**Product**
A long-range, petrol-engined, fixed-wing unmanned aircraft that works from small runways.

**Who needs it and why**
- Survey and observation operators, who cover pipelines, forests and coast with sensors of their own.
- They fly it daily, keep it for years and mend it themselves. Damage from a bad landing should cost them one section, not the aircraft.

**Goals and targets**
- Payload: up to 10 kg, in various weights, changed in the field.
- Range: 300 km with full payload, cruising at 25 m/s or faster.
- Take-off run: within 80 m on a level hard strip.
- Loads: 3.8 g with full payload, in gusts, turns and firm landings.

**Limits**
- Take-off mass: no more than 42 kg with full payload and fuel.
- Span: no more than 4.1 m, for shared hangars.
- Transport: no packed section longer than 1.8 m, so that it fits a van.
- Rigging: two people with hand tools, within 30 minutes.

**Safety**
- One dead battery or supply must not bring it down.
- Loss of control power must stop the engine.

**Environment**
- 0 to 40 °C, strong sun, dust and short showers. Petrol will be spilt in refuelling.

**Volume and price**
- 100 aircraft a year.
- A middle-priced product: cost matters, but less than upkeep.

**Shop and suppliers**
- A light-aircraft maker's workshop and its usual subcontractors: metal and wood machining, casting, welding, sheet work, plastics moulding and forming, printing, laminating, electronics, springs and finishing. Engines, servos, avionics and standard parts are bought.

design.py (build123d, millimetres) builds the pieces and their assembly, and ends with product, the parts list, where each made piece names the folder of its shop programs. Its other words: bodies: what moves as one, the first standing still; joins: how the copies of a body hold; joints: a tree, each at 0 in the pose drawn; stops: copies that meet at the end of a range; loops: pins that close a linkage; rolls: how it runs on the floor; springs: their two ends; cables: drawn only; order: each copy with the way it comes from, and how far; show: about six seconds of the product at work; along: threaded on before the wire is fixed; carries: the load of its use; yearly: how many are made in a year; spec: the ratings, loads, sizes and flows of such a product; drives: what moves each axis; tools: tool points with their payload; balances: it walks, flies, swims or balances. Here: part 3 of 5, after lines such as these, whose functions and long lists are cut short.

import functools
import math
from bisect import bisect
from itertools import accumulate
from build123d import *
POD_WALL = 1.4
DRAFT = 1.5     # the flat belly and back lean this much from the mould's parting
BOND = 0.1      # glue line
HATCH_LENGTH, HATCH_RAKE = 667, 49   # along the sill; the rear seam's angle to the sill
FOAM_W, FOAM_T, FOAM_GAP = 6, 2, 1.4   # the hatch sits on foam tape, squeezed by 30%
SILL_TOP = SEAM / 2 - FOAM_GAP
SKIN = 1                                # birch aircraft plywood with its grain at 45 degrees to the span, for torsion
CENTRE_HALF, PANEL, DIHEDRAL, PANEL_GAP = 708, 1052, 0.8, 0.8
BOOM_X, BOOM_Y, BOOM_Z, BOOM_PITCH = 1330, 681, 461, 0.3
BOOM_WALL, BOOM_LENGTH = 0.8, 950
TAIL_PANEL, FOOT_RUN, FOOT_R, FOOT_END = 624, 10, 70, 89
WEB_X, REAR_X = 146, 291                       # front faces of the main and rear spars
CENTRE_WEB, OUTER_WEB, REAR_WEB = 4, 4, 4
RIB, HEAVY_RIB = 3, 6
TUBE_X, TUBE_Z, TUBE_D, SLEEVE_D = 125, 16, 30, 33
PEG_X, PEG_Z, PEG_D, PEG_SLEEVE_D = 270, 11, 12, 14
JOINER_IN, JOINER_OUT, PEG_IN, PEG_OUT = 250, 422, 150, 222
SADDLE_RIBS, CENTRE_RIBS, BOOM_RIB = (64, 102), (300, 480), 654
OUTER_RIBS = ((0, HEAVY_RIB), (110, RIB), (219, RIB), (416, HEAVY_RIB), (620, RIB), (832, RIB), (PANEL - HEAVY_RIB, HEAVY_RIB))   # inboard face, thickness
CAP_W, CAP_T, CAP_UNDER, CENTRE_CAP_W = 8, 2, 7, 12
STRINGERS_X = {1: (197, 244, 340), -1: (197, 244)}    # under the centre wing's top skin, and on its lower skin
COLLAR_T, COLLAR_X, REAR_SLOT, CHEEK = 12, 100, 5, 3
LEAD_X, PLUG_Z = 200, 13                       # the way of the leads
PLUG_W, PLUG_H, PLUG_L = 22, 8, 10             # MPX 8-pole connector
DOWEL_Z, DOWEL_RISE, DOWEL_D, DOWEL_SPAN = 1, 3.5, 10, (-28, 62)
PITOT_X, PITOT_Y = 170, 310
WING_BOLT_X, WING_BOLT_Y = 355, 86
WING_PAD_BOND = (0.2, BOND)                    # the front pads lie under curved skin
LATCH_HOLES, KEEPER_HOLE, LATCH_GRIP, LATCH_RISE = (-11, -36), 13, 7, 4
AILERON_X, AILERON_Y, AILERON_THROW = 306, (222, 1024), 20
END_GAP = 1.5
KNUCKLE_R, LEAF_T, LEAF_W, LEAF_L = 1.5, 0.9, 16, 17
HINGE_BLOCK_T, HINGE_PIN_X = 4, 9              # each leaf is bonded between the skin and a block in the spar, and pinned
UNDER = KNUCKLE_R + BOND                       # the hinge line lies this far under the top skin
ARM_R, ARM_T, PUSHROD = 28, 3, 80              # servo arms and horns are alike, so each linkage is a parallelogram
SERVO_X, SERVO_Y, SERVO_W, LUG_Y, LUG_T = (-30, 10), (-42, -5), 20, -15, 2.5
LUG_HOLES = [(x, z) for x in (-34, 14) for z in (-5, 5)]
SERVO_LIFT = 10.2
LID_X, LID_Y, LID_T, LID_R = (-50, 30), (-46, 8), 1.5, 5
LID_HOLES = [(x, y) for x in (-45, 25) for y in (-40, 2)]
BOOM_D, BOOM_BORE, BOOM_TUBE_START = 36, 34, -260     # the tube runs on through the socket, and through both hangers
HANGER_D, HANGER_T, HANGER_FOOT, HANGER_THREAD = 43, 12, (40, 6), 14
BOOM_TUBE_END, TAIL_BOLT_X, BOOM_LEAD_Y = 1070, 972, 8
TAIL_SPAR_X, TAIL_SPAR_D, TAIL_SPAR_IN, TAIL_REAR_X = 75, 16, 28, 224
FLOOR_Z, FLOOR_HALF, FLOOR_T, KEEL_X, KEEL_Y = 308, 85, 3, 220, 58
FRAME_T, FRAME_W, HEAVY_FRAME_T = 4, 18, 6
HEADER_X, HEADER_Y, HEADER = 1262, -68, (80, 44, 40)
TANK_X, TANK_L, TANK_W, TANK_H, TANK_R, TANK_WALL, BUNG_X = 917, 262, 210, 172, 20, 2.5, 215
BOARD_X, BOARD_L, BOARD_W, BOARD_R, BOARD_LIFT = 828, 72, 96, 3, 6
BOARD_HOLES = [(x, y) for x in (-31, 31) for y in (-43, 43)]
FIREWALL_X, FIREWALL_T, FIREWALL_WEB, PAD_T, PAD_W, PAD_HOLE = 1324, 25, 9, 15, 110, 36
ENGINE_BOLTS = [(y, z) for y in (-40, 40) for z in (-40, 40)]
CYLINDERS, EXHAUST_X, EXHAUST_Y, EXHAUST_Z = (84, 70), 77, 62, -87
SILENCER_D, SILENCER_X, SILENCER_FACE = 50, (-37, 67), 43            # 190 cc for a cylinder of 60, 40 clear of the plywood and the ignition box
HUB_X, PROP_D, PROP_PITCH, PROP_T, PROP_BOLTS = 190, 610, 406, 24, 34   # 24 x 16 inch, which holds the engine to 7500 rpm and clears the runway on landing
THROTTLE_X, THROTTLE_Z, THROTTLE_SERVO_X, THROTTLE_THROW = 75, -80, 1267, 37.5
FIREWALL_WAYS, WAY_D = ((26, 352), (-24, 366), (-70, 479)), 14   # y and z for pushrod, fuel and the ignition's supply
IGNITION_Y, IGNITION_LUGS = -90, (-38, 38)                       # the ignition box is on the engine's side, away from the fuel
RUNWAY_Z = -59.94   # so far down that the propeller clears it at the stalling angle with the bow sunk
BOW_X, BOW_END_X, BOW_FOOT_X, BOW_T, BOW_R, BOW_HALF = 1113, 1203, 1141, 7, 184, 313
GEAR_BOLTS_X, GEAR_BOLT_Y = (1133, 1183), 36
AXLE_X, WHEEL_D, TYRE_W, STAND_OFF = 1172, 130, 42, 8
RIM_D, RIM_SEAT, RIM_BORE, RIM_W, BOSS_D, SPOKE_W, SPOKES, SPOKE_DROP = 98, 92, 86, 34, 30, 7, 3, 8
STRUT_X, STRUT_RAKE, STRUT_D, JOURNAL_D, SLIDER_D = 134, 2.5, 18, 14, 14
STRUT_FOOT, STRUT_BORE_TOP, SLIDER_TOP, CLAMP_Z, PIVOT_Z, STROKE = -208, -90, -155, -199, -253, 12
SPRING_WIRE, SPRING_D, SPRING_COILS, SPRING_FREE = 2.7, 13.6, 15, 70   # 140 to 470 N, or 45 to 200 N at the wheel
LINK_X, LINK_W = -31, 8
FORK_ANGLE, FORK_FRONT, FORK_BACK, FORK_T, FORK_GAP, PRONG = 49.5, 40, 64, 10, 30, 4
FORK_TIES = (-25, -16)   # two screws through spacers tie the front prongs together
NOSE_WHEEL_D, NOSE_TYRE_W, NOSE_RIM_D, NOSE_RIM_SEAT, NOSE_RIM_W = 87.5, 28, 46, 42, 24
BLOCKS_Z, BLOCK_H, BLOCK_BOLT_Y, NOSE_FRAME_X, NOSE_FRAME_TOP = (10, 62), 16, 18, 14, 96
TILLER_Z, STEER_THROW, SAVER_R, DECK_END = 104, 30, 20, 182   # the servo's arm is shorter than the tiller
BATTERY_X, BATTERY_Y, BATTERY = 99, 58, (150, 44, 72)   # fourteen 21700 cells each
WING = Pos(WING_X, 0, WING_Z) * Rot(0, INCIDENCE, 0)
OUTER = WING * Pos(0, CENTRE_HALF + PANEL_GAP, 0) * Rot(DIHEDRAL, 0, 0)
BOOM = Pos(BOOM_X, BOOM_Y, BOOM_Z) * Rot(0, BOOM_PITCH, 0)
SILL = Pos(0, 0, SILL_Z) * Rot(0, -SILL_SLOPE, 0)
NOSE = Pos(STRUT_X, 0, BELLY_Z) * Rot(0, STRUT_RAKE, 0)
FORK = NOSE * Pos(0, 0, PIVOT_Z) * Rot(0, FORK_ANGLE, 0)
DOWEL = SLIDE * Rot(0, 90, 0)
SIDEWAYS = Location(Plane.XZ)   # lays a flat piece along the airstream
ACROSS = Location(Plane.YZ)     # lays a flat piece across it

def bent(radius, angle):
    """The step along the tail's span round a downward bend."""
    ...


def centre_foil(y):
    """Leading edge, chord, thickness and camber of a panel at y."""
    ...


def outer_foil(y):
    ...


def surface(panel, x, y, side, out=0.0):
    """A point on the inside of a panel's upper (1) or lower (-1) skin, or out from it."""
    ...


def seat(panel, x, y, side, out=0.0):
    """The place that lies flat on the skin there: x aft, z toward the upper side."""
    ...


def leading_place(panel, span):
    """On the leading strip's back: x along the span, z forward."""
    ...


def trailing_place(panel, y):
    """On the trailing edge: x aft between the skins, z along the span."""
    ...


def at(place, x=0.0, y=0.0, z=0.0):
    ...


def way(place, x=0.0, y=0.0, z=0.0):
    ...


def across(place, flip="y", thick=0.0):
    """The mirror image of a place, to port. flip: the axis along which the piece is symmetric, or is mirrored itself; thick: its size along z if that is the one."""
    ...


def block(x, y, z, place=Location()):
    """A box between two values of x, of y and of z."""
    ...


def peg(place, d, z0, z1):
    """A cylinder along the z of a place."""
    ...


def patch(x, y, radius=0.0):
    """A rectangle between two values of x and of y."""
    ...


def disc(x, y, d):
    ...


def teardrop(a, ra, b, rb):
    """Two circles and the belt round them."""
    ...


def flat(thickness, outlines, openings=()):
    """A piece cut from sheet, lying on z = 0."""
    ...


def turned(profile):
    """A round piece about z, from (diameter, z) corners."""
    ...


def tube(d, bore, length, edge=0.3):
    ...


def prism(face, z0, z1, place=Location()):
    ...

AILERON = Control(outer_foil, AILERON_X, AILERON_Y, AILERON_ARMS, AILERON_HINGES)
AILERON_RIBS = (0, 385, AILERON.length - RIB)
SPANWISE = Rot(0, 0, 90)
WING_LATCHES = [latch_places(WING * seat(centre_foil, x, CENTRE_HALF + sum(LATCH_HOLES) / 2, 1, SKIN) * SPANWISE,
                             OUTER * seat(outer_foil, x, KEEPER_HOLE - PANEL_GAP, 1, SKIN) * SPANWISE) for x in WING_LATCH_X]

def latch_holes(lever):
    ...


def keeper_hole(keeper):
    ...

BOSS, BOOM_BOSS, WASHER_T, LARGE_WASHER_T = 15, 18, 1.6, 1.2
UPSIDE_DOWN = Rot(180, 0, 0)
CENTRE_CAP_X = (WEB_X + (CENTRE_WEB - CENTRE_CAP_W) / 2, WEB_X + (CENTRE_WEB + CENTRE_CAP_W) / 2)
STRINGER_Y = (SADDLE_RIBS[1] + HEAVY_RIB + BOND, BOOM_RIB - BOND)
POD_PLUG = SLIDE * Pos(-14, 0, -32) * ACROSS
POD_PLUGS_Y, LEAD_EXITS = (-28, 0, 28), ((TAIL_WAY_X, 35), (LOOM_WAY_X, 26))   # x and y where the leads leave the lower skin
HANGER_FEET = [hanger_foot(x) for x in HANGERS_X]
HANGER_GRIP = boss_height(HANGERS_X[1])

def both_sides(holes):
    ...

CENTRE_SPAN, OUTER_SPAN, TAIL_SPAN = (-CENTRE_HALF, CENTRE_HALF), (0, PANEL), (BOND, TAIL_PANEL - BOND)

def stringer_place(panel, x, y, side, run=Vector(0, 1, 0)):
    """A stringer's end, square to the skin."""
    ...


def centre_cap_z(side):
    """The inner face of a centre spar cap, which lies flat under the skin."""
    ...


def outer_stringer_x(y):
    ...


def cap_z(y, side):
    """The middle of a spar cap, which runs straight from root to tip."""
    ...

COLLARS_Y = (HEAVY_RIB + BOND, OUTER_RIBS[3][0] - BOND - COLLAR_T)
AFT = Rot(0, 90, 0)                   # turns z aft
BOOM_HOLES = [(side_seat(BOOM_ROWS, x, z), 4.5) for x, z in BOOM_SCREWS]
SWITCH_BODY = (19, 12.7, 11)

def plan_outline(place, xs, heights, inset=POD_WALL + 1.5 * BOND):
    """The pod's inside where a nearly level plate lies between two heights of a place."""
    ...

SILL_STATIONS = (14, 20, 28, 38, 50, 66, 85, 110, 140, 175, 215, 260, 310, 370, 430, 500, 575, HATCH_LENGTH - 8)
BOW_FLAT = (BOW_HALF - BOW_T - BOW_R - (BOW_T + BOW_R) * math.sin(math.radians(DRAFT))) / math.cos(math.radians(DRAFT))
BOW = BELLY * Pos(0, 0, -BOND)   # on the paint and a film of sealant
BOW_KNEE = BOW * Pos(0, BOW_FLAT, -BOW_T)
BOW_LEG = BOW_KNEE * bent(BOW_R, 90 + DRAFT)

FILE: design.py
BOW_DROP = BOW_LEG.position.Z - RUNWAY_Z - WHEEL_D / 2     # straight, down to the axle
BOW_TOE, BOW_TOE_R = 27, 24


def make_main_bow():
    front = lambda k: BOW_X + (BOW_FOOT_X - BOW_X) * k / 8
    cut = lambda k: BOW_KNEE * bent(BOW_R, (90 + DRAFT) * k / 8) * SIDEWAYS * patch((front(k), BOW_END_X), (0, BOW_T)).outer_wire()
    leg = patch((BOW_FOOT_X, BOW_END_X), (0, BOW_DROP + BOW_TOE))
    with BuildPart() as half:
        add(block((BOW_X, BOW_END_X), (-1, BOW_FLAT), (-BOW_T, 0), BOW))
        add(Solid.make_loft([cut(k) for k in range(9)]))
        add(prism(leg.fillet_2d(BOW_TOE_R, leg.vertices().group_by(Axis.Y)[-1]), 0, BOW_T, BOW_LEG))
        add([peg(BOW_LEG * Pos(AXLE_X, BOW_DROP, 0), 8.2, -1, 9), *(peg(BOW * Pos(x, GEAR_BOLT_Y, 0), 6.6, -9, 1) for x in GEAR_BOLTS_X)], mode=Mode.SUBTRACT)
        split(bisect_by=Plane.XZ, keep=Keep.BOTTOM)
        mirror(about=Plane.XZ)
    return half.part


def hub_profile(rim, seat_d, width, bearing, deep, bore):
    """A rim with two flanges, and a bearing seat with a lead-in at each end."""
    half = [(bore, deep), (bearing, deep), (bearing, 0.5), (bearing + 1, 0), (rim, 0), (rim, 2), (seat_d, 2)]
    return half + [(d, width - z) for d, z in half[::-1]]


PRESS, STRETCH = 0.01, 0.975   # of the bearings in their seats, and of the tyres on their rims
MAIN_HUB, NOSE_HUB = hub_profile(RIM_D, RIM_SEAT, RIM_W, 22 - PRESS, 7, 18), hub_profile(NOSE_RIM_D, NOSE_RIM_SEAT, NOSE_RIM_W, 16 - PRESS, 5, 13)   # seats for 608 and 625 bearings


def spoke_windows():
    with BuildSketch() as windows:
        Circle(RIM_BORE / 2)
        Circle(BOSS_D / 2, mode=Mode.SUBTRACT)
        with PolarLocations(RIM_BORE / 4, SPOKES, start_angle=70):
            Rectangle(RIM_BORE / 2 + 2, SPOKE_W, mode=Mode.SUBTRACT)
        fillet(windows.vertices(), 4.5)
    return windows.faces()


def make_main_hub():
    with BuildPart() as hub:
        add(turned(MAIN_HUB))
        add([prism(face, 0, RIM_W) for face in spoke_windows()], mode=Mode.SUBTRACT)
        with BuildSketch(Plane.XY.offset(RIM_W)):
            Circle(RIM_BORE / 2)
            Circle(BOSS_D / 2, mode=Mode.SUBTRACT)
        extrude(amount=-SPOKE_DROP, mode=Mode.SUBTRACT)
    return hub.part


def make_nose_hub():
    return turned(NOSE_HUB)


def tyre(outside, wide, rim, seat_d, rim_wide, shoulder):
    rim, seat_d = STRETCH * rim, STRETCH * seat_d
    with BuildPart() as rubber:
        with BuildSketch(Plane.XZ) as section:
            with Locations(((outside + rim) / 4, rim_wide / 2)):
                Rectangle((outside - rim) / 2, wide)
            fillet(section.vertices().group_by(Axis.X)[-1], shoulder)
            chamfer(section.vertices().group_by(Axis.X)[0], (wide - rim_wide) / 2)
            with Locations(((rim + seat_d) / 4 + 0.5, rim_wide / 2)):
                Rectangle((rim - seat_d) / 2 + 1, rim_wide - 4)
        revolve(axis=Axis.Z)
    return rubber.part


def make_main_tyre():
    return tyre(WHEEL_D, TYRE_W, RIM_D, RIM_SEAT, RIM_W, 11)


def make_nose_tyre():
    return tyre(NOSE_WHEEL_D, NOSE_TYRE_W, NOSE_RIM_D, NOSE_RIM_SEAT, NOSE_RIM_W, 12)


def make_main_bearing_spacer():
    return tube(12, 8.2, RIM_W - 14)


def make_main_axle_spacer():
    return tube(12, 8.2, STAND_OFF)


def make_nose_bearing_spacer():
    return tube(8, 5.2, NOSE_RIM_W - 10)


def make_nose_axle_spacer():
    return tube(8, 5.2, (FORK_GAP - NOSE_RIM_W) / 2)


# ======== Nose gear
STRUT_SHOULDER, TILLER_SEAT, TILLER_FLATS, TILLER_BORE = BLOCKS_Z[0], TILLER_Z - ARM_T / 2, 8, 10
STRUT_PROFILE = [(0, STRUT_BORE_TOP), (SLIDER_D, STRUT_BORE_TOP), (SLIDER_D, STRUT_FOOT + 0.5), (SLIDER_D + 1, STRUT_FOOT), (STRUT_D - 1, STRUT_FOOT), (STRUT_D, STRUT_FOOT + 0.5),
                 (STRUT_D, STRUT_SHOULDER), (JOURNAL_D - 0.1, STRUT_SHOULDER), (JOURNAL_D - 0.1, TILLER_SEAT - 0.5), (JOURNAL_D - 1.1, TILLER_SEAT), (TILLER_BORE, TILLER_SEAT),
                 (TILLER_BORE, TILLER_SEAT + ARM_T - 0.2), (0, TILLER_SEAT + ARM_T - 0.2)]
SLIDER_PROFILE = [(0, PIVOT_Z - 5), (SLIDER_D - 1.05, PIVOT_Z - 5), (SLIDER_D - 0.05, PIVOT_Z - 4.5), (SLIDER_D - 0.05, SLIDER_TOP - 1), (SLIDER_D - 2.05, SLIDER_TOP), (0, SLIDER_TOP)]
SLIDER_FLATS, STOP_PIN_D, STOP_PIN_L, TILLER_THREAD = 18, 4, 18, 14
SLOT_W = STOP_PIN_D + 0.04
CLAMP_T, PINCH_X, SLIT_W = 8, 17.5, 2.2
RELIEF_D, RELIEF_Y = 10, 4.7   # two flutes in the clamp's bore take the stop pin's ends
LINK_TOP = NOSE * Pos(LINK_X, 0, CLAMP_Z)
LINK_FOOT = FORK * Pos(-FORK_FRONT, 0, 0)
LINK_L = (LINK_TOP.position - LINK_FOOT.position).length


def make_nose_strut():
    """A tube for the spring and slider below, a journal with two flats for the tiller above."""
    top = STRUT_PROFILE[-1][1]
    with BuildPart() as strut:
        add(turned(STRUT_PROFILE))
        add([block((s * TILLER_FLATS / 2, s * 9), (-9, 9), (TILLER_SEAT, top + 1)) for s in (-1, 1)], mode=Mode.SUBTRACT)
        add([peg(Location(), 5, top - TILLER_THREAD, top), peg(Location(), 4.2, top - TILLER_THREAD - 2.7, top), peg(Pos(0, 0, CLAMP_Z) * SIDEWAYS, STOP_PIN_D, -10, 10)], mode=Mode.SUBTRACT)
    return strut.part


def make_nose_slider():
    """The stop pin runs in its slot; the fork pivots on its foot."""
    with BuildPart() as slider:
        add(turned(SLIDER_PROFILE))
        add([block((-8, 8), (s * LINK_W / 2, s * 8), (PIVOT_Z - 6, PIVOT_Z + SLIDER_FLATS)) for s in (-1, 1)], mode=Mode.SUBTRACT)
        with BuildSketch(Plane.XZ):
            with Locations((0, CLAMP_Z - STROKE / 2)):
                SlotOverall(STROKE + SLOT_W, SLOT_W, rotation=90)
            with Locations((0, PIVOT_Z)):
                Circle(2.05)
        extrude(amount=8, both=True, mode=Mode.SUBTRACT)
    return slider.part


def make_nose_spring():
    return plain_ring(SPRING_D - 2 * SPRING_WIRE, SPRING_D, 0, STRUT_BORE_TOP - SLIDER_TOP)


def clamp_outline():
    with BuildSketch() as plan:
        Circle(STRUT_D / 2 + 3.5)
        add([patch((LINK_X - 4.5, 0), (-8, 8)), patch((0, PINCH_X + 4.5), (-5, 5))])
        fillet([v for v in plan.vertices() if abs(v.X) < 14 and v.Y], 2.5)
        add([patch((LINK_X - 12, LINK_X + 9), (-LINK_W / 2 - 0.15, LINK_W / 2 + 0.15), 2.5), disc(0, 0, STRUT_D), patch((0, 30), (-SLIT_W / 2, SLIT_W / 2))], mode=Mode.SUBTRACT)
        with Locations((0, -RELIEF_Y), (0, RELIEF_Y)):
            Circle(RELIEF_D / 2, mode=Mode.SUBTRACT)
    return plan.sketch


def make_strut_clamp():
    """A slit collar that anchors the link and covers the stop pin's ends."""
    with BuildPart() as clamp:
        extrude(clamp_outline(), amount=CLAMP_T, dir=(0, 0, 1))
        add([peg(Pos(x, 0, CLAMP_T / 2) * SIDEWAYS, d, -10, 10) for x, d in ((LINK_X, 3.1), (PINCH_X, 3.2))], mode=Mode.SUBTRACT)
    return clamp.part


def make_nose_link():
    return flat(LINK_W, [teardrop((0, 0), 4, (LINK_L, 0), 4)], [disc(x, 0, 3.1) for x in (0, LINK_L)])


def fork_outline():
    narrow, wide = LINK_W / 2 + 0.15, FORK_GAP / 2
    with BuildSketch() as plan:
        side = [(-FORK_FRONT - 4.5, narrow + PRONG), (7, narrow + PRONG), (20, wide + PRONG), (FORK_BACK + 6, wide + PRONG)]
        Polygon(*((x, -y) for x, y in side), *side[::-1], align=None)
        fillet([v for v in plan.vertices() if 0 < v.X < 25], 6)
        add([patch((-60, 10.5), (-narrow, narrow), 3.2), patch((18, 90), (-wide, wide), 7)], mode=Mode.SUBTRACT)
    return plan.sketch


def make_nose_fork():
    """A lever: link in front, slider in the middle, wheel behind."""
    with BuildPart() as fork:
        extrude(fork_outline(), amount=FORK_T, dir=(0, 0, 1))
        add([peg(Pos(x, 0, FORK_T / 2) * SIDEWAYS, d, -25, 25) for x, d in ((-FORK_FRONT, 3.1), (0, 4.1), (FORK_BACK, 5.1))], mode=Mode.SUBTRACT)
        add([peg(Pos(x, 0, FORK_T / 2) * SIDEWAYS, 2.2, -25, 25) for x in FORK_TIES], mode=Mode.SUBTRACT)
    return fork.part


def make_fork_spacer():
    return tube(4, 2.2, LINK_W + 0.3)


def bearing_block_outline():
    with BuildSketch() as plan:
        Circle(11)
        add([patch((0, NOSE_FRAME_X), (-11, 11)), patch((NOSE_FRAME_X - 8, NOSE_FRAME_X), (-BLOCK_BOLT_Y - 6, BLOCK_BOLT_Y + 6))])
        fillet([v for v in plan.vertices() if abs(v.X - NOSE_FRAME_X + 8) < 0.1 and abs(v.Y) < 12], 3.2)
        Circle(JOURNAL_D / 2, mode=Mode.SUBTRACT)
    return plan.sketch


def make_bearing_block():
    with BuildPart() as bearing:
        extrude(bearing_block_outline(), amount=BLOCK_H, dir=(0, 0, 1))
        add([peg(Pos(0, s * BLOCK_BOLT_Y, BLOCK_H / 2) * AFT, 4.5, 0, NOSE_FRAME_X) for s in (-1, 1)], mode=Mode.SUBTRACT)
    return bearing.part


def make_strut_collar():
    """Under the tiller: keeps the leg from dropping out in flight."""
    return tube(STRUT_D, JOURNAL_D, TILLER_SEAT - BLOCKS_Z[1] - BLOCK_H - 0.2)


def make_tiller():
    hole = (disc(0, 0, TILLER_BORE + 0.15) & patch((-TILLER_FLATS / 2 - 0.05, TILLER_FLATS / 2 + 0.05), (-9, 9))).face()
    return flat(ARM_T, [disc(0, 0, 19), teardrop((0, 0), 5, (0, ARM_R), 3.6)], [hole, disc(0, ARM_R, 2.1)])


# ======== Distribution board: x aft, y to starboard from its middle
BOARD_T = 1.6
BOARD_INLETS, BOARD_SIGNALS, BOARD_IGNITION, BOARD_SWITCH = ((-14, -41), (-14, 41)), (-29, 8), (-28, -31), (-15, -29)
BOARD_SERVOS = [(22, -31.5 + 9 * k) for k in range(8)]   # three pins at 2.54, keyed and latched


def make_distribution_board():
    return flat(BOARD_T, [patch((-BOARD_L / 2, BOARD_L / 2), (-BOARD_W / 2, BOARD_W / 2), BOARD_R)], [disc(x, y, 3.2) for x, y in BOARD_HOLES])


# ======== Bought units, modelled from outside
def made_of(*solids, less=()):
    with BuildPart() as unit:
        add(list(solids))
        if less:
            add(list(less), mode=Mode.SUBTRACT)
    return unit.part


HERE = Location()
ALONG_Y = Rot(-90, 0, 0)   # turns z to starboard


def make_servo():
    lugs = block((SERVO_X[0] - 7.5, SERVO_X[1] + 7.5), (LUG_Y, LUG_Y + LUG_T), (-9, 9))
    return made_of(prism(patch(SERVO_X, (-SERVO_W / 2, SERVO_W / 2), 1.5), -SERVO_Y[0], -SERVO_Y[1], SIDEWAYS), lugs,
                   less=[peg(ALONG_Y, 6.1, -12, 0), *(peg(Pos(x, 0, z) * ALONG_Y, 3.1, LUG_Y - 1, LUG_Y + 4) for x, z in LUG_HOLES), *servo_plug(0.05)])


SERVO_SOCKET, SERVO_PLUG_L = Pos(SERVO_X[0], SERVO_Y[0] + 6, 0), 6


def servo_plug(room):
    """Three poles and a key."""
    return [block((-SERVO_PLUG_L, 4), (-4 - room, 4 + room), (-2 - room, 2 + room), SERVO_SOCKET), block((-SERVO_PLUG_L, 4), (0, 4.8 + room), (-room, 2 + room), SERVO_SOCKET)]


def make_servo_plug():
    """On the lead's end, so that a servo comes out without it."""
    return made_of(*servo_plug(0))


def make_servo_output():
    """Spline, aluminium arm and centre screw."""
    return made_of(peg(ALONG_Y, 6, -11.9, 0), peg(ALONG_Y, 10, -4.8, ARM_T / 2), peg(ALONG_Y, 5.5, 0, 3.5),
                   prism(teardrop((0, 0), 4.5, (0, -ARM_R), 3.5), -ARM_T / 2, ARM_T / 2, SIDEWAYS), less=[peg(Pos(0, 0, -ARM_R) * ALONG_Y, 2.1, -3, 3)])


def make_steering_servo_output():
    """Spline, and an arm on a sprung cam that gives way when the wheel is knocked aside."""
    return made_of(peg(ALONG_Y, 6, -11.9, 0), peg(ALONG_Y, 13, -4.8, ARM_T / 2), peg(ALONG_Y, 5.5, 0, 3.5), block((-2.5, 2.5), (-ARM_T / 2, ARM_T / 2), (-SAVER_R, 0)),
                   peg(Pos(0, 0, -SAVER_R) * ALONG_Y, 6.4, -ARM_T / 2, ARM_T / 2), less=[peg(Pos(0, 0, -SAVER_R) * ALONG_Y, 2.1, -3, 3)])


CLEVIS_L, CLEVIS_HALF, CLEVIS_GAP, ROD_SHORT = 18, 3.65, 1.65, 11


def make_clevis():
    return made_of(prism(teardrop((0, 0), 3, (8, 0), 3), -CLEVIS_HALF, CLEVIS_HALF, SIDEWAYS), peg(AFT, 5.5, 8, CLEVIS_L),
                   less=[block((-4, 8.5), (-CLEVIS_GAP, CLEVIS_GAP), (-4, 4)), peg(AFT, 3, 9.5, CLEVIS_L), peg(ALONG_Y, 2, -4, 0), peg(ALONG_Y, 2.1, 0, 4)])


def hinge_leaf(toward, knuckles):
    """Epoxy keys through its two large holes; the pin passes the small one."""
    holes = [disc(toward * HINGE_PIN_X, 0, 2.1), *(disc(toward * 11, y, 3) for y in (-4.8, 4.8))]
    leaf = Pos(0, 0, KNUCKLE_R - LEAF_T) * flat(LEAF_T, [patch((toward * 1.9, toward * LEAF_L), (-LEAF_W / 2, LEAF_W / 2))], holes)
    return [leaf, *(s for y in knuckles for s in (peg(ALONG_Y, 2 * KNUCKLE_R, *y), block((toward * 0.7, toward * 2), y, (KNUCKLE_R - LEAF_T, KNUCKLE_R - 0.2))))]


def make_fixed_hinge_leaf():
    return made_of(*hinge_leaf(-1, [(-LEAF_W / 2, -3), (3, LEAF_W / 2)]), peg(ALONG_Y, 1, -4, 4))


def make_moving_hinge_leaf():
    return made_of(*hinge_leaf(1, [(-2.9, 2.9)]), less=[peg(ALONG_Y, 1.1, -4, 4)])

def make_latch():
    """Base, lever and wire loop, shut past centre."""
    wire, side = 1.6, 7
    loop = patch((-19, LATCH_GRIP + wire), (-side - wire / 2, side + wire / 2), 2.6) - patch((-19 + wire, LATCH_GRIP), (-side + wire / 2, side - wire / 2), 1)
    lever = Face(Wire.make_polygon([(-14.5, 1), (-14.5, 6), (-17, 7.5), (-26, 7), (-33, 5), (-33, 3.8), (-28, 3.5), (-26, 1)]))
    return made_of(prism(patch((-40, -7), (-6, 6), 3), 0, 1), prism(lever, -5.5, 5.5, SIDEWAYS), prism(loop.face(), LATCH_RISE - wire / 2, LATCH_RISE + wire / 2),
                   peg(Pos(-23, 0, 3) * ALONG_Y, 2, -8.5, 8.5), less=[peg(Pos(x, 0, 0), 2.4, -1, 1) for x in LATCH_HOLES])


def make_latch_keeper():
    hook = Face(Wire.make_polygon([(LATCH_GRIP - 1.6, 0.5), (LATCH_GRIP - 0.03, 0.5), (LATCH_GRIP - 0.03, 5.1), (LATCH_GRIP + 2.2, 5.3), (LATCH_GRIP + 2.2, 6.4), (LATCH_GRIP - 1.6, 6.4)]))
    return made_of(prism(patch((LATCH_GRIP - 2, KEEPER_HOLE + 4), (-7, 7), 3), 0, 1), prism(hook, -4, 4, SIDEWAYS), less=[peg(Pos(KEEPER_HOLE, 0, 0), 2.4, -1, 1)])


CARBON = {"Main sleeve": (SLEEVE_D, TUBE_D + 0.1, 2 * CENTRE_HALF), "Rear sleeve": (PEG_SLEEVE_D, PEG_D + 0.1, CENTRE_HALF - CENTRE_RIBS[1]),
          "Main joiner": (TUBE_D, TUBE_D - 3, JOINER_IN + JOINER_OUT), "Rear joiner": (PEG_D, PEG_D - 2, PEG_IN + PEG_OUT + 2),
          "Boom tube": (BOOM_D, BOOM_BORE, BOOM_TUBE_END - BOOM_TUBE_START), "Tail spar": (TAIL_SPAR_D, TAIL_SPAR_D - 2, TAIL_PANEL + 2 * TAIL_SPAR_IN - 1)}
CAP_L = PANEL - 2 * HEAVY_RIB - 1


def make_main_sleeve():
    return tube(*CARBON["Main sleeve"])


def make_rear_sleeve():
    return tube(*CARBON["Rear sleeve"])


def make_main_joiner():
    return tube(*CARBON["Main joiner"], 0.8)


def make_rear_joiner():
    return tube(*CARBON["Rear joiner"], 0.6)


def make_boom_tube():
    return made_of(tube(*CARBON["Boom tube"], 0.6), less=[peg(Pos(0, 0, TAIL_BOLT_X - BOOM_TUBE_START) * AFT, 4.2, -20, 20)])


def make_tail_spar():
    return tube(*CARBON["Tail spar"], 0.6)


def make_tail_dowel():
    return dowel(8, 40)


def make_wing_dowel():
    return dowel(DOWEL_D, DOWEL_SPAN[1] - DOWEL_SPAN[0])


def make_centre_spar_cap():
    return made_of(block((0, CENTRE_CAP_W), CENTRE_SPAN, (0, CAP_T)))


def make_spar_cap():
    return made_of(block((0, CAP_T), (0, CAP_L), (-CAP_W / 2, CAP_W / 2)))


def make_harness_socket():
    """Keyed; its mating face is z = 0."""
    return made_of(prism(patch((-PLUG_W / 2, PLUG_W / 2), (-PLUG_H / 2, PLUG_H / 2), 1), -PLUG_L, 0), less=[block((-9, 9), (-2.6, 2.6), (-5, 0)), block((5, 9), (2, 3.3), (-5, 0))])


def make_harness_plug():
    return made_of(prism(patch((-PLUG_W / 2, PLUG_W / 2), (-PLUG_H / 2, PLUG_H / 2), 1), 0, PLUG_L), block((-8.9, 8.9), (-2.5, 2.5), (-4, 0)))


def make_engine():
    """Opposed twin of 120 cc, x aft from its mounting face."""
    case = AFT * turned([(0, 6), (60, 6), (60, 36), (72, 42), (72, 112), (58, 124), (42, 168), (0, 168)])
    fins = [(0, 30), (54, 30), *(p for y in range(54, 124, 7) for p in ((54, y), (78, y), (78, y + 2), (54, y + 2))), (54, 127), (18, 127), (18, 152), (0, 152)]
    cylinders = [Pos(x, 0, 0) * Rot(-90 * s, 0, 0) * turned(fins) for x, s in zip(CYLINDERS, (-1, 1))]
    caps = [peg(Pos(0, s * 143, 0) * AFT, 12, x - 24, x) for x, s in zip(CYLINDERS, (-1, 1))]
    ports = [block((EXHAUST_X - 21, EXHAUST_X + 21), (s * EXHAUST_Y - 10.5, s * EXHAUST_Y + 10.5), (EXHAUST_Z + SILENCER_FACE, -15)) for s in (-1, 1)]
    carburettor = [block((THROTTLE_X - 20, THROTTLE_X + 20), (-18, 18), (THROTTLE_Z + 6, -28)), peg(Pos(0, 0, -56) * AFT, 28, THROTTLE_X, THROTTLE_X + 38),
                   peg(Pos(0, -12, -64) * AFT, 5, THROTTLE_X - 28, THROTTLE_X)]
    holes = [peg(AFT, 16.1, 140, 170), peg(Pos(THROTTLE_X, 0, 0), 6.1, THROTTLE_Z, -60), peg(Pos(0, 0, -56) * AFT, 22, THROTTLE_X + 22, THROTTLE_X + 40),
             *(peg(Pos(0, y, z) * AFT, 6.6, -1, 7) for y, z in ENGINE_BOLTS), *(peg(Pos(x, y, 0), 5, EXHAUST_Z + SILENCER_FACE - 1, EXHAUST_Z + SILENCER_FACE + 14) for x, y in EXHAUST_BOLTS)]
    return made_of(prism(patch((-48, 48), (-48, 48), 8), 0, 6, ACROSS), case, *cylinders, *caps, *ports, *carburettor, less=holes)


EXHAUST_BOLTS = [(EXHAUST_X + along, s * EXHAUST_Y) for s in (-1, 1) for along in (-14, 14)]
HUB_BOLTS = [(PROP_BOLTS / 2 * math.cos(math.radians(60 * k)), PROP_BOLTS / 2 * math.sin(math.radians(60 * k))) for k in range(6)]


def make_crankshaft():
    """Its nose: hub and pilot, along z from the hub's face."""
    return made_of(turned([(0, -48), (16, -48), (16, -21.5), (44, -21.5), (50, -16), (50, 0), (10, 0), (10, 37), (8, 38), (0, 38)]), less=[peg(Pos(x, y, 0), 5, -15, 0) for x, y in HUB_BOLTS])


def make_throttle_lever():
    return made_of(peg(HERE, 6, 0, 19.9), prism(teardrop((0, 0), 5, (0, ARM_R), 3.5), -ARM_T / 2, ARM_T / 2), less=[peg(Pos(0, ARM_R, 0), 2.1, -3, 3)])


def make_silencer():
    """Its pipe of 20 bore blows downward, clear of the cowl."""
    (front, back), r, pipe = SILENCER_X, SILENCER_D / 2, Pos(SILENCER_X[1] - 16, 0, 0)
    can = AFT * turned([(0, front), (SILENCER_D - 8, front), (SILENCER_D, front + 4), (SILENCER_D, back - 4), (SILENCER_D - 8, back), (0, back)])
    return made_of(can, block((-21, 21), (-10, 10), (0, SILENCER_FACE)), peg(pipe, 22, -45, 0), *(peg(Pos(x, 0, 0), 11, -r - 1, 0) for x in (-14, 14)),
                   less=[peg(pipe, 20, -46, -10), *(peg(Pos(x, 0, 0), 5.3, -r - 2, SILENCER_FACE + 1) for x in (-14, 14))])


def make_propeller():
    """Two blades along y, about z, with their cambered faces toward the engine."""
    def blade_wire(radius, chord, thick):
        twist = min(math.degrees(math.atan2(PROP_PITCH, 2 * math.pi * radius)), 30)
        faces = [Edge.make_spline([(-chord / 2, 0), (-chord / 5, high), (chord / 6, 0.8 * high), (chord / 2, 0)], parameters=[0, 1, 2, 3]) for high in (-0.65 * thick, 0.35 * thick)]
        return Pos(0, radius, PROP_T / 2) * Rot(0, -twist, 0) * SIDEWAYS * Wire(faces)
    blade = Solid.make_loft([blade_wire(*row) for row in ((18, 32, 14), (55, 38, 11), (100, 49, 9), (155, 52, 7), (210, 46, 5.4), (256, 36, 4), (286, 25, 2.7), (PROP_D / 2, 12, 1.5))])
    return made_of(peg(HERE, 56, 0, PROP_T), blade, Rot(0, 0, 180) * blade, less=[peg(HERE, 10.05, -1, 30), *(peg(Pos(x, y, 0), 5.2, -1, 30) for x, y in HUB_BOLTS)])


def make_propeller_washer():
    return flat(4, [disc(0, 0, 50)], [disc(0, 0, 10.2), *(disc(x, y, 5.3) for x, y in HUB_BOLTS)])


def case(length, width, height, radius=3):
    return made_of(prism(patch((-length / 2, length / 2), (-width / 2, width / 2), radius), 0, height))


def make_battery():
    return case(*BATTERY)


def make_regulator():
    return made_of(case(56, 34, 10), *(block((-24, 24), (y - 0.8, y + 0.8), (9, 16)) for y in range(-12, 13, 6)))


def make_autopilot():
    return made_of(case(72, 44, 14, 5), Pos(0, 0, 13) * case(38, 38, 13, 5))


def make_radio():
    return made_of(case(52, 30, 13), peg(Pos(-18, 0, 0), 7, 12, 80))


def make_satellite_receiver():
    return turned([(0, 0), (44, 0), (44, 9), (36, 14), (0, 14)])


def make_airspeed_sensor():
    return made_of(case(24, 18, 9, 1), *(peg(Pos(0, y, 6) * AFT, 3, 10, 18) for y in (-3, 3)))


def make_ignition_box():
    return made_of(case(66, 50, 26), prism(patch((IGNITION_LUGS[0] - 5, IGNITION_LUGS[1] + 5), (-6, 6), 3), 0, 2), less=[peg(Pos(x, 0, 0), 3.2, -1, 3) for x in IGNITION_LUGS])


HEADER_NIPPLES = (-24, 26)


def make_header_tank():
    """Stays full, and feeds the carburettor from its middle in any attitude."""
    return made_of(case(*HEADER), *(peg(Pos(x, 0, 0), 4, 1, HEADER[2] + 10) for x in HEADER_NIPPLES))


def make_fuel_clunk():
    """A felt filter on a weight, which follows the fuel round the tank on its soft hose."""
    return made_of(AFT * turned([(0, -7), (14, -7), (18, -5), (18, 3), (14, 5), (4, 5), (4, 10), (0, 10)]))


def make_fuel_filter():
    return made_of(block((-6, 6), (-6, 6), (0, 6)), Pos(0, 0, 9) * AFT * turned([(0, -20), (4, -20), (4, -12), (12, -10), (12, 10), (4, 12), (4, 20), (0, 20)]))


def make_tank_bung():
    """With nipples for feed, vent and filler, and one below for the clunk's hose. Its bead lies behind the tank's wall."""
    return made_of(turned([(0, -16), (4, -16), (4, -8), (24, -8), (29, -4), (27.5, -TANK_WALL), (27.5, 0), (34, 0), (34, 3), (24, 3), (24, 11), (0, 11)]),
                   *(peg(Pos(0, y, 7) * AFT, 4, 0, 20) for y in (-7, 0, 7)))


def make_fuel_filler():
    return turned([(0, -16), (4, -16), (4, -8), (12, -8), (12, 0), (17, 0), (16, 2), (0, 2)])


def make_tank_vent():
    return turned([(2, -14), (4, -14), (4, -6), (6, -6), (6, 0), (10, 0), (9, 2), (5, 2), (5, 28), (2, 28)])


def nut(d, flats, high):
    return made_of(hexagon(flats, 0, high), less=[peg(HERE, d, 0, high)])


def make_grommet():
    lip, seat_d = WAY_D + 4, WAY_D + 0.4
    return turned([(6, -2), (WAY_D, -2), (lip, 0), (seat_d, 0), (seat_d, FIREWALL_WEB), (lip, FIREWALL_WEB), (lip, FIREWALL_WEB + 2), (6, FIREWALL_WEB + 2)])


def make_foam_tape():
    """Laid along the sill, at its free thickness."""
    first, *rest = SILL_STATIONS[1:]
    return flat(FOAM_T, [plan_outline(SILL, [first, *rest], (SILL_TOP,), POD_WALL + 4)],
                [plan_outline(SILL, [first + FOAM_W, *rest[1:-1], HATCH_LENGTH], (SILL_TOP,), POD_WALL + 4 + FOAM_W)])


def make_pitot_tube():
    """Its mast stands on the lower skin at z = 0."""
    return made_of(peg(HERE, 8, -56, 8), peg(HERE, 16, -1.5, 0), Pos(0, 0, -56) * AFT * turned([(0, -185), (2, -185), (6, -178), (6, -40), (10, -30), (10, 8), (0, 12)]))


def make_rocker_switch():
    """Snaps into the standard cut-out of 19.4 x 13.1."""
    length, width, deep = SWITCH_BODY
    barbs = [Face(Wire.make_polygon([(s * (length / 2 - 1), -POD_WALL - 0.05), (s * (length / 2 + 0.7), -POD_WALL - 0.05), (s * (length / 2 - 1), -9)])) for s in (-1, 1)]
    return made_of(prism(patch((-length / 2, length / 2), (-width / 2, width / 2), 1.5), -deep, 0), prism(patch((-10.5, 10.5), (-7.5, 7.5), 1), 0, 2),
                   prism(Face(Wire.make_polygon([(-8, 2), (8, 2), (8, 5), (-8, 3)])), -5, 5, SIDEWAYS), block((-3.9, 3.9), (-2.4, 2.4), (-17, -deep)),
                   *(prism(barb, -3, 3, SIDEWAYS) for barb in barbs))


def strap(width, height, radius):
    """A closed loop 20 wide about x, its inside standing on z = 0."""
    inside, outside = (patch((-width / 2 - g, width / 2 + g), (-g, height + g), radius + g) for g in (0, 1.2))
    return made_of(prism(outside, -10, 10, ACROSS), less=[prism(inside, -11, 11, ACROSS)])


def make_tank_strap():
    """Round the tank and the floor."""
    loop = lambda g, half: [prism(face, -half, half, ACROSS) for face in (patch((-TANK_W / 2 - g, TANK_W / 2 + g), (FLOOR_T - g, FLOOR_T + TANK_H + g), TANK_R + g),
                                                                          patch((-FLOOR_HALF - 0.1 - g, FLOOR_HALF + 0.1 + g), (-g, TANK_R)))]
    return made_of(*loop(1.2, 10), less=loop(0, 11))


def make_header_strap():
    return strap(HEADER[1] + 0.2, HEADER[2] + FRAME_T, 0.1)


def make_battery_strap():
    return strap(BATTERY[1] + 0.2, BATTERY[2] + FRAME_T, 0.1)


# ======== Standard parts
def cap_screw(d, length):
    """ISO 4762."""
    head, key = {2: (3.8, 1.5), 3: (5.5, 2.5), 4: (7, 3), 5: (8.5, 4), 6: (10, 5), 8: (13, 6)}[d]
    return made_of(turned([(0, -length), (0.8 * d, -length), (d, 0.1 * d - length), (d, 0), (head, 0), (head, 0.9 * d), (head - 0.2 * d, d), (0, d)]), less=[hexagon(key, 0.45 * d, d)])


def button_screw(d, length):
    """ISO 7380."""
    head, key, high = {3: 5.7, 4: 7.6, 5: 9.5, 6: 10.5}[d], {3: 2, 4: 2.5, 5: 3, 6: 4}[d], 0.55 * d
    return made_of(turned([(0, -length), (0.8 * d, -length), (d, 0.1 * d - length), (d, 0), (head, 0), (head, 0.15 * high), (0.9 * head, 0.4 * high), (0.7 * head, 0.75 * high),
                           (1.2 * key, high), (0, high)]), less=[hexagon(key, 0.35 * high, high)])


def tapping_screw(d, length):
    head, high = 1.9 * d, 0.83 * d
    return made_of(turned([(0, -length), (0.2 * d, -length), (d, 0.8 * d - length), (d, 0), (head, 0), (head, 0.58 * high), (0.66 * head, high), (0, high)]),
                   less=[block((-0.5 * d, 0.5 * d), (-0.1 * d, 0.1 * d), (0.5 * high, high), turn) for turn in (HERE, SPANWISE)])


def hexagon(flats, z0, z1):
    r = flats / math.sqrt(3)
    return prism(Face(Wire.make_polygon([(r * math.cos(k * math.pi / 3), r * math.sin(k * math.pi / 3)) for k in range(6)])), z0, z1)


def lock_nut(d):
    """ISO 10511."""
    flats, body_high, high = {2: (4, 1.6, 2.2), 3: (5.5, 2.4, 4), 4: (7, 3.2, 5), 5: (8, 4.7, 6.2), 8: (13, 6.8, 9.2)}[d]
    return made_of(hexagon(flats, 0, body_high), turned([(0, body_high), (0.94 * flats, body_high), (0.8 * flats, high), (0, high)]), less=[peg(HERE, d, 0, high)])


def plain_ring(bore, d, z0, z1):
    return turned([(bore, z0), (d, z0), (d, z1), (bore, z1)])


def outer_ring(inner, d, width):
    return turned([(inner + 0.1, 0.3), (d - 3, 0.3), (d - 3, 0), (d, 0), (d, width), (d - 3, width), (d - 3, width - 0.3), (inner + 0.1, width - 0.3)])


def dowel(d, length):
    """ISO 2338."""
    return turned([(0, 0), (0.8 * d, 0), (d, 0.1 * d), (d, length - 0.1 * d), (0.8 * d, length), (0, length)])


def threaded_rod(length):
    return turned([(0, -length), (2.3, -length), (3, 0.36 - length), (3, 0), (0, 0)])


def tee_nut(d, barrel, length, flange, thick):
    """Its flange lies on z = 0, its barrel points down."""
    return turned([(d, -length), (barrel, -length), (barrel, 0), (flange, 0), (flange, thick), (d, thick)])


def make_tee_nut():
    return tee_nut(6, 7.5, 8, 19, 1.3)


def make_payload_nut():
    return tee_nut(4, 5.2, 6, 15, 0.8)


# ======== Layout: where each copy goes, what it is joined to, and the order of assembly
PLACES, PLACE_OF, JOINS, BODIES, JOINTS, LOOPS, DRIVES, CABLES = {}, {}, [], {"airframe": []}, [], [], [], []
UP, DOWN, BACK, FORWARD = Vector(0, 0, 1), Vector(0, 0, -1), Vector(1, 0, 0), Vector(-1, 0, 0)
SERVO = dict(rated=1.0, peak=2.1, speed=400)


def fit(name, *places, body=None):
    """Places copies of a piece and gives their names."""
    names = [f"{name}-{len(PLACES.get(name, [])) + k + 1}" for k in range(len(places))]
    PLACES.setdefault(name, []).extend(places)
    PLACE_OF.update(zip(names, places))
    if body:
        BODIES.setdefault(body, []).extend(names)
    return names


def join(these, those, how="glue"):
    JOINS.extend([a, b, how] for a in these for b in those)


def put(names, way_in=None, travel=60, **more):
    return {"put": list(names), **({"from": list(way_in), "travel": travel} if way_in else {}), **more}


def each(names, travel=40, sign=1):
    """Steps for screws, nuts and inserts, which come along their own axis."""
    return [put([n], way(PLACE_OF[n], z=sign), travel) for n in names]


def group(name, steps, way_in=None, travel=100, **more):
    return [{"group": name, "steps": steps}, put(["@" + name], way_in, travel, **more)]


def hinge(name, on, moves, place, axis, **more):
    JOINTS.append({"name": name, "type": "hinge", "on": on, "moves": moves, "at": list(place.position), "axis": list(axis), **more})


class Side:
    """Turns a place on the starboard side into the same place on this side."""

    def __init__(self, name, sign):
        self.name, self.sign, self.word = name, sign, name.capitalize()

    def __call__(self, place, flip="y", thick=0.0):
        return place if self.sign > 0 else across(place, flip, thick)

    def flat(self, place, thick):
        return self(place, "z", thick)

    def point(self, v):
        return Vector(v[0], self.sign * v[1], v[2]) if isinstance(v, tuple) else Vector(v.X, self.sign * v.Y, v.Z)

    def way(self, place, x=0.0, y=0.0, z=0.0):
        return self.point(way(place, x, y, z))


SIDES = PORT, STARBOARD = Side("port", -1), Side("starboard", 1)


def rib_place(panel, y, thickness):
    return panel * Pos(0, y + thickness, 0) * SIDEWAYS


def fit_servo(name, side, place, arm, screw="Servo screw", kind="Servo"):
    """A servo, its arm, its four screws and its lead's plug; place and arm share the spline's axis."""
    unit = fit(kind, side(place, "z")) + fit(kind + " output", side(arm, "x"), body=name + " servo arm")
    screws = fit(screw, *(side(place * Pos(x, LUG_Y + LUG_T, z) * ALONG_Y) for x, z in LUG_HOLES))
    return unit, screws, fit("Servo plug", side(place, "z"))


def fit_linkage(name, side, arm, reach, follower, rod="Pushrod", turned_over=False, radius=ARM_R):
    """A pushrod from a servo's arm to the lever that lies reach along the arm's x, with a clevis at each end: the steps for the rod, and for its pins and their lock nuts."""
    body, start = name + " pushrod", arm * Pos(0, 0, -radius) * Rot(0, 0 if reach > 0 else 180, 0)
    ends = [start, start * Pos(abs(reach), 0, 0) * Rot(180 * turned_over, 0, 0) * Rot(0, 180, 0)]
    middle_rod = fit(rod, side(start * Pos(abs(reach) - ROD_SHORT, 0, 0) * AFT), body=body)
    clevises = fit("Clevis", *(side(end, "z") for end in ends), body=body)
    nuts = fit("Nut M3", *(side(end * Pos(CLEVIS_L, 0, 0) * AFT) for end in ends), body=body)
    pins = fit("Clevis pin", *(side(end * Pos(0, CLEVIS_HALF, 0) * ALONG_Y) for end in ends), body=body)
    lockers = fit("Lock nut M2", *(side(end * Pos(0, -CLEVIS_HALF, 0) * ALONG_Y * UPSIDE_DOWN) for end in ends), body=body)
    axis = side.way(arm, y=1) * side.sign
    hinge(name + " servo", "airframe", name + " servo arm", side(arm), axis)
    hinge(name + " pushrod", name + " servo arm", body, side(start), axis)
    LOOPS.append({"between": [body, follower], "at": list(side(ends[1]).position), "axis": list(axis)})
    under_arm = [list(side.way(arm, y=-3.5)), list(side.way(arm, z=-10)), list(side.way(arm, y=250 if axis.Z > 0.99 else 10))]
    return [put(middle_rod), *each(nuts, 12, -1), *(put([c], way(PLACE_OF[c], x=-1), 12) for c in clevises)], [*each(pins, 12), put(lockers[:1], path=under_arm), *each(lockers[1:], 4)]


def fit_hinge_blocks(leaves, web, turn, body=None):
    """A block under each leaf, bonded into the spar's notch, and its pin."""
    places = [PLACE_OF[leaf] * Rot(0, 0, turn) * Pos(0, 0, KNUCKLE_R - LEAF_T - BOND / 2 - HINGE_BLOCK_T) for leaf in leaves]
    blocks, pins = fit("Hinge block", *places, body=body), fit("Hinge pin", *(p * Pos(HINGE_PIN_X, 0, -BOND) for p in places), body=body)
    join(web, blocks)
    for leaf, under, pin in zip(leaves, blocks, pins):
        join([under], [leaf, pin])
    return blocks, pins


def fit_control(name, word, side, panel, control, ribs, horns, throw, lower_skin, rear_spar, bay_ribs):
    """A control surface with its hinges, servos and linkages: the steps for the servo mounts, the surface, and the drives."""
    place = panel * control.place
    down, leaves = side.way(place, z=-1), [side(place * Pos(0, y, 0)) for y in control.hinges]
    top = fit(f"{word} top skin", side.flat(place * Pos(0, 0, UNDER), SKIN), body=name)
    lower = fit(f"{word} lower skin", side.flat(panel * control.place * control.lower * Pos(0, 0, -SKIN), SKIN), body=name)
    web = fit(f"{word} spar", side.flat(place * Pos(2, 0, 0) * ACROSS, RIB), body=name)
    inside = [c for piece, y in [*ribs, *((h, y - ARM_T / 2) for h, y in zip(horns, control.arms))] for c in fit(piece, side.flat(rib_place(place, y, RIB), RIB), body=name)]
    fixed, moving = fit("Fixed hinge leaf", *leaves), fit("Moving hinge leaf", *leaves, body=name)
    plate = fit("Horn plate", side(place * Pos(0, control.arms[0], UNDER + SKIN)), body=name)
    start = at(control.place, control.chord(0)).Y
    trailing = fit(f"{word} trailing strip", side(panel * trailing_place(control.panel, start + (start > END_GAP + 1))), body=name)
    (fixed_blocks, fixed_pins), (blocks, block_pins) = fit_hinge_blocks(fixed, rear_spar, 180), fit_hinge_blocks(moving, web, 0, name)
    join(top, moving + plate)
    join(top + lower, web + inside + trailing)
    join(web, inside)
    hinge(name, "airframe", name, side(place), side.way(place, y=1) * side.sign, range=[-throw, throw])
    surface_steps = [put(fixed_blocks, -down, 20), put(fixed_pins, -down, 20),
                     *group(name, [put(top), *(put(pair, down, 20) for pair in zip(fixed, moving)), put(blocks, down, 20), put(block_pins, down, 20), put(web, down),
                                   put(inside, down), put(trailing, down), put(lower, down), put(plate, -down)], -down, 60)]
    mount_steps, drive_steps = [], []
    for k, y in enumerate(control.arms):
        drive = name + ("" if len(control.arms) == 1 else (" inner", " outer")[k])
        horn, servo = (panel * p for p in control.linkage(y))
        arm, out = horn * Pos(-PUSHROD, 0, 0), side.way(servo, z=-1)
        mount = fit("Servo mount", side.flat(servo * Pos(0, 0, -SERVO_LIFT), HEAVY_RIB))
        lid = fit(f"{side.word} servo lid", side(servo))
        unit, screws, plug = fit_servo(drive, side, servo, arm)
        lid_screws = fit("Cover screw", *(side(servo * Pos(x, along, -SERVO_LIFT - LID_T) * UPSIDE_DOWN) for x, along in LID_HOLES))
        rod, pins = fit_linkage(drive, side, arm, PUSHROD, name)
        join(mount, lower_skin + bay_ribs[k])
        DRIVES.append({"joint": name, "by": unit, **SERVO})
        mount_steps.append(put(mount, out))
        drive_steps += [*group(drive + " servo", [put(lid), put(unit, -out), *each(screws, 15), put(plug, side.way(servo, x=-1), 30)], out), *each(lid_screws, 15),
                        *group(drive + " pushrod", rod, side.way(arm, z=-1), 30), *pins]
    return fixed, mount_steps, surface_steps, drive_steps


def fit_latch(side, lever, keeper):
    """The steps that screw a latch across a closed seam."""
    hook, catch = fit("Latch keeper", side(keeper)), fit("Latch", side(lever))
    screws = fit("Cover screw", *(side(p * Pos(0, 0, 1)) for p, _ in [*latch_holes(lever), keeper_hole(keeper)]))
    join(hook, catch, "clamp")
    return [put(hook + catch, side.way(lever, z=1), 30), *each(screws, 15)]


def fit_pad(name, side, place, wall):
    return fit(name, side.flat(place * Pos(0, 0, -wall - HEAVY_RIB), HEAVY_RIB))


def fit_tee_nuts(plate, *places):
    nuts = fit("Tee nut", *places)
    join(plate, nuts, "press")
    return each(nuts, 15)


def with_servo_nuts(name, plate, servo, way_in, travel):
    """The steps that bond four nuts under a servo's plate and put it in."""
    nuts = fit("Nut M3", *(servo * Pos(x, LUG_Y - FRAME_T, z) * ALONG_Y * UPSIDE_DOWN for x, z in LUG_HOLES))
    join(plate, nuts)
    return group(name, [put(plate), *each(nuts, 10)], way_in, travel)


def fit_bolt(bolt, locker, place, grip, body=None, washer=None):
    """A through bolt whose head lies at the place, and its lock nut; washer: the name and thickness of one under the nut."""
    under = place * Pos(0, 0, -grip) * UPSIDE_DOWN
    steps = each(fit(bolt, place, body=body), 70) + (each(fit(washer[0], under, body=body), 20) if washer else [])
    return steps + each(fit(locker, under * Pos(0, 0, washer[1] if washer else 0), body=body), 20)


def wheel(name, word, size, place, width, deep, on):
    """Hub, tyre and two bearings with a spacer between them: the steps that build the wheel aside."""
    axis = way(place, z=1)
    hub, rubber = fit(f"{word} hub", place, body=name), fit(f"{word} tyre", place, body=name)
    seats = [place, place * Pos(0, 0, width - deep)]
    outer, inner = fit(f"Bearing {size} outer ring", *seats, body=name), fit(f"Bearing {size} inner ring", *seats, body=on)
    spacer = fit(f"{word} bearing spacer", place * Pos(0, 0, deep), body=on)
    join(hub, outer, "press")
    join(hub, rubber)   # stretched on and bonded, or it would grow off its rim on the take-off run
    hinge(name, on, name, place, Vector(0, -1, 0) if axis.Y < 0 else -axis)
    return [put(hub), put(rubber, axis), put([outer[0], inner[0]], -axis, 15), put(spacer, axis), put([outer[1], inner[1]], axis, 15)]


def fit_hanger(side, k):
    """A hanger, and the steps for its washer and bolt."""
    foot = side(BOOM) * HANGER_FEET[k]
    piece = fit(("Front hanger", "Rear hanger")[k], side(BOOM) * Pos(HANGER_FEET[k].position.X - HANGER_T / 2, 0, 0) * ACROSS)
    return piece, each(fit("Large washer M5", foot * Pos(0, 0, HANGER_GRIP)) + fit("Hanger bolt", foot * Pos(0, 0, HANGER_GRIP + LARGE_WASHER_T)), 60)


def fit_socket(side, lower):
    """The steps that bond a boom's socket under the wing, over its hangers."""
    place, aft = side(BOOM), side.way(BOOM, x=1)
    socket, nose, spigot = fit("Boom socket", place), fit("Socket nose", place), fit("Boom spigot", place)
    inserts = fit("Insert M4", *(place * p * Pos(0, 0, -BOOM_WALL - 0.4) for p, _ in both_sides(BOOM_HOLES)))
    jack = fit("Harness socket", side(TUBE_ENDS[0]))
    join(socket, spigot + nose + jack + lower)
    join(spigot, inserts, "press")
    return group(f"{side.name} socket", [put(spigot), *each(inserts, 12), put(socket, -aft, 100), put(jack, aft, 420), put(nose, -aft, 20)], DOWN)


AIRSPEED = WING * seat(centre_foil, 118, 0, -1, SKIN + BOND / 2) * UPSIDE_DOWN   # on the wing, so that no hose crosses the joint


def centre_wing():
    up, aft, starboard = way(WING, z=1), way(WING, x=1), way(WING, y=1)
    top, lower = fit("Centre top skin", WING), fit("Centre lower skin", WING)
    main, rear_spar = fit("Centre main spar", WING * Pos(WEB_X, 0, 0) * ACROSS), fit("Centre rear spar", WING * Pos(REAR_X, 0, 0) * ACROSS)
    caps = fit("Centre spar cap", WING * Pos(CENTRE_CAP_X[0], 0, centre_cap_z(1)), WING * Pos(CENTRE_CAP_X[0], 0, centre_cap_z(-1) - CAP_T))
    sleeve = fit("Main sleeve", WING * Pos(TUBE_X, -CENTRE_HALF, TUBE_Z) * ALONG_Y)
    leading = fit("Centre leading strip", WING * leading_place(centre_foil, CENTRE_SPAN))
    trailing = fit("Centre trailing strip", WING * trailing_place(centre_foil, -CENTRE_HALF))
    upper_stringers, lower_stringers = (fit("Centre stringer", *(WING * stringer_place(centre_foil, x, y, face) for y in (-STRINGER_Y[1], STRINGER_Y[0]) for x in xs))
                                        for face, xs in STRINGERS_X.items())
    upper_stringers += fit("Middle stringer", *(WING * stringer_place(centre_foil, x, BOND - SADDLE_RIBS[0], 1) for x in STRINGERS_X[1]))
    ribs, inside, hidden, outside = [], [], [], []
    for k, side in enumerate(SIDES):
        saddle = fit("Saddle rib", *(side.flat(rib_place(WING, y, HEAVY_RIB), HEAVY_RIB) for y in SADDLE_RIBS))
        plain = fit("Centre rib", *(side.flat(rib_place(WING, y, RIB), RIB) for y in CENTRE_RIBS))
        inner, end = (fit(name, side.flat(rib_place(WING, y, HEAVY_RIB), HEAVY_RIB)) for name, y in (("Boom rib", BOOM_RIB), ("End rib", CENTRE_HALF - HEAVY_RIB)))
        rear = fit("Rear sleeve", side(WING * Pos(PEG_X, CENTRE_RIBS[1], PEG_Z) * ALONG_Y))
        socket = fit("Harness socket", side(WING * Pos(LEAD_X, CENTRE_HALF, PLUG_Z) * ALONG_Y))
        blocks = [c for name, y in (("Wing bolt block", WING_BOLT_Y), ("Dowel block", WING_BOLT_Y), ("Front hanger block", BOOM_Y), ("Rear hanger block", BOOM_Y))
                  for c in fit(name, side(WING * Pos(0, y, 0)))]
        pads = [c for (lever, _), bond in zip(WING_LATCHES, WING_PAD_BOND) for c in fit_pad("Latch pad", side, lever, SKIN + bond)]
        pin = fit("Wing dowel", side(WING * Pos(0, WING_BOLT_Y, 0) * DOWEL * Pos(0, 0, DOWEL_SPAN[0])))
        (front_hanger, front_bolt), (rear_hanger, rear_bolt) = fit_hanger(side, 0), fit_hanger(side, 1)
        join(plain[1:] + inner + end, rear)
        join(blocks[:2], saddle)
        join(blocks[2:], inner + end)
        join(end, socket)
        join(blocks, top + lower)
        join(pads, top)
        join(blocks[1:2], pin)
        join(plain, upper_stringers[3 * k:3 * k + 3] + lower_stringers[2 * k:2 * k + 2])
        join(saddle[:1], upper_stringers[6:])
        ribs += saddle + plain + inner + end
        inside += [put(rear, starboard * side.sign, 250), put(socket, starboard * side.sign, 20), put(blocks, up), put(pads, up)]
        hidden += [put(front_hanger, DOWN), *front_bolt]
        outside += [*each(pin, 70, -1), put(rear_hanger, DOWN), *rear_bolt, *fit_socket(side, lower)]
    join(ribs, main + rear_spar + sleeve + leading + top + lower)
    join(rear_spar + leading + trailing, top + lower)
    join(main, caps)
    join(top, caps[:1] + upper_stringers)
    join(lower, caps[1:] + lower_stringers)
    mast = WING * seat(centre_foil, PITOT_X, PITOT_Y, -1, SKIN)
    pitot, pad = fit("Pitot tube", mast), fit("Pitot pad", mast * Pos(0, 0, SKIN + BOND))
    bracket, sensor = fit("Plug bracket", WING), fit("Airspeed sensor", AIRSPEED)
    plugs = fit("Harness plug", *(WING * POD_PLUG * Pos(y, 0, 0) for y in POD_PLUGS_Y))
    join(pad, pitot + lower + plain[:1])
    join(lower, bracket + sensor)
    join(bracket, plugs)
    return [put(main + rear_spar), put(ribs, up), put(caps[:1], up), put(caps[1:], -up), put(sleeve, starboard, 2 * CENTRE_HALF + 10), *inside, put(leading, -aft), put(pad, -up),
            *(put([c], way(PLACE_OF[c], y=-1), 30) for c in upper_stringers + lower_stringers), put(lower, -up), put(trailing, up), *hidden, put(top, up), *outside,
            *each(pitot, 20, -1), put(bracket + sensor, -up), *each(plugs, 20, -1)]


def outer_wing(side):
    up, out = side.way(OUTER, z=1), side.way(OUTER, y=1)
    top, lower = fit(f"{side.word} top skin", side(OUTER)), fit(f"{side.word} lower skin", side(OUTER))
    main = fit("Outer main spar", side.flat(OUTER * Pos(WEB_X, 0, 0) * ACROSS, OUTER_WEB))
    rear = fit("Outer rear spar", side.flat(OUTER * Pos(REAR_X, 0, 0) * ACROSS, REAR_WEB))
    ribs = [c for k, (y, t) in enumerate(OUTER_RIBS) for c in fit(f"Outer rib {k + 1}", side.flat(rib_place(OUTER, y, t), t))]
    cap_places = [OUTER * Pos(WEB_X + OUTER_WEB + BOND, 0, cap_z(0, s)) * Rot(math.degrees(math.atan2(cap_z(PANEL, s) - cap_z(0, s), PANEL)), 0, 0) * Pos(0, HEAVY_RIB + 0.5, 0) for s in (1, -1)]
    caps = fit("Spar cap", *(side(p, "z") for p in cap_places))
    joiners = [*fit("Main joiner", side(WING * Pos(TUBE_X, CENTRE_HALF - JOINER_IN + 1, TUBE_Z) * ALONG_Y)), *fit("Rear joiner", side(WING * Pos(PEG_X, CENTRE_HALF - PEG_IN, PEG_Z) * ALONG_Y))]
    plug = fit("Harness plug", side(WING * Pos(LEAD_X, CENTRE_HALF, PLUG_Z) * ALONG_Y))
    pads = [c for (_, keeper), bond in zip(WING_LATCHES, WING_PAD_BOND) for c in fit_pad("Keeper pad", side, keeper, SKIN + bond)]
    tip = fit(f"{side.word} wing tip", side(OUTER * Pos(0, PANEL + 0.05, 0)))
    closer = fit("Closing rib", side.flat(rib_place(OUTER, AILERON_Y[1], RIB), RIB))
    leaves, mounts, aileron, drives = fit_control(f"{side.name} aileron", "Aileron", side, OUTER, AILERON, list(zip(("Aileron root rib", "Aileron middle rib", "Aileron tip rib"), AILERON_RIBS)),
                                                  ("Inner aileron horn", "Outer aileron horn"), AILERON_THROW, lower, rear, (ribs[3:4], ribs[5:6]))
    leading = fit(f"{side.word} leading strip", side(OUTER * leading_place(outer_foil, OUTER_SPAN)))
    trailing = fit("Outer trailing strip", side(OUTER * trailing_place(outer_foil, 0.8)))
    first, last = (surface(outer_foil, outer_stringer_x(y), y, 1) for y in (HEAVY_RIB + 0.5, PANEL))
    stiffener = fit("Outer stringer", side(OUTER * stringer_place(outer_foil, first.X, first.Y, 1, last - first), "x"))
    collars = [c for word, y in zip(("Root", "End"), COLLARS_Y) for c in fit(f"{word} collar", side.flat(rib_place(OUTER, y, COLLAR_T), COLLAR_T))]
    join(ribs, main + rear + leading + top + lower)
    join(main + rear + leading + trailing + collars, top + lower)
    join(stiffener, ribs[1:-1] + top)
    join(collars, main + joiners[:1])
    join(collars[:1], ribs[:1])
    join(collars[1:], ribs[3:4])
    join(caps, main)
    join(closer, rear + top + lower)
    join(ribs[:4], joiners[:1])
    join(ribs[:3], joiners[1:])
    join(ribs[:1], plug)
    join(pads + leaves, top)
    join(tip, ribs[-1:])
    inboard = side.way(WING, y=-1)
    return [put(main + rear), put(ribs[:-1], up), *(put([c], side.way(p, y=1), PANEL + 10) for c, p in zip(caps, cap_places)), put(ribs[-1:], up), put(collars, up),
            put(joiners, inboard, JOINER_OUT + 10), put(plug, inboard, 20), put(pads + closer, up), put(leading, side.way(OUTER, x=-1)),
            put(stiffener, way(PLACE_OF[stiffener[0]], y=-1), 30), *mounts, put(lower, -up), put(trailing, up), *aileron, put(top, up), put(tip, out, 20), *drives]


TUBE_ENDS = BOOM * Pos(BOOM_TUBE_START, 0, 0) * ACROSS, BOOM * Pos(BOOM_TUBE_END, 0, 0) * Rot(0, 0, 180) * ACROSS
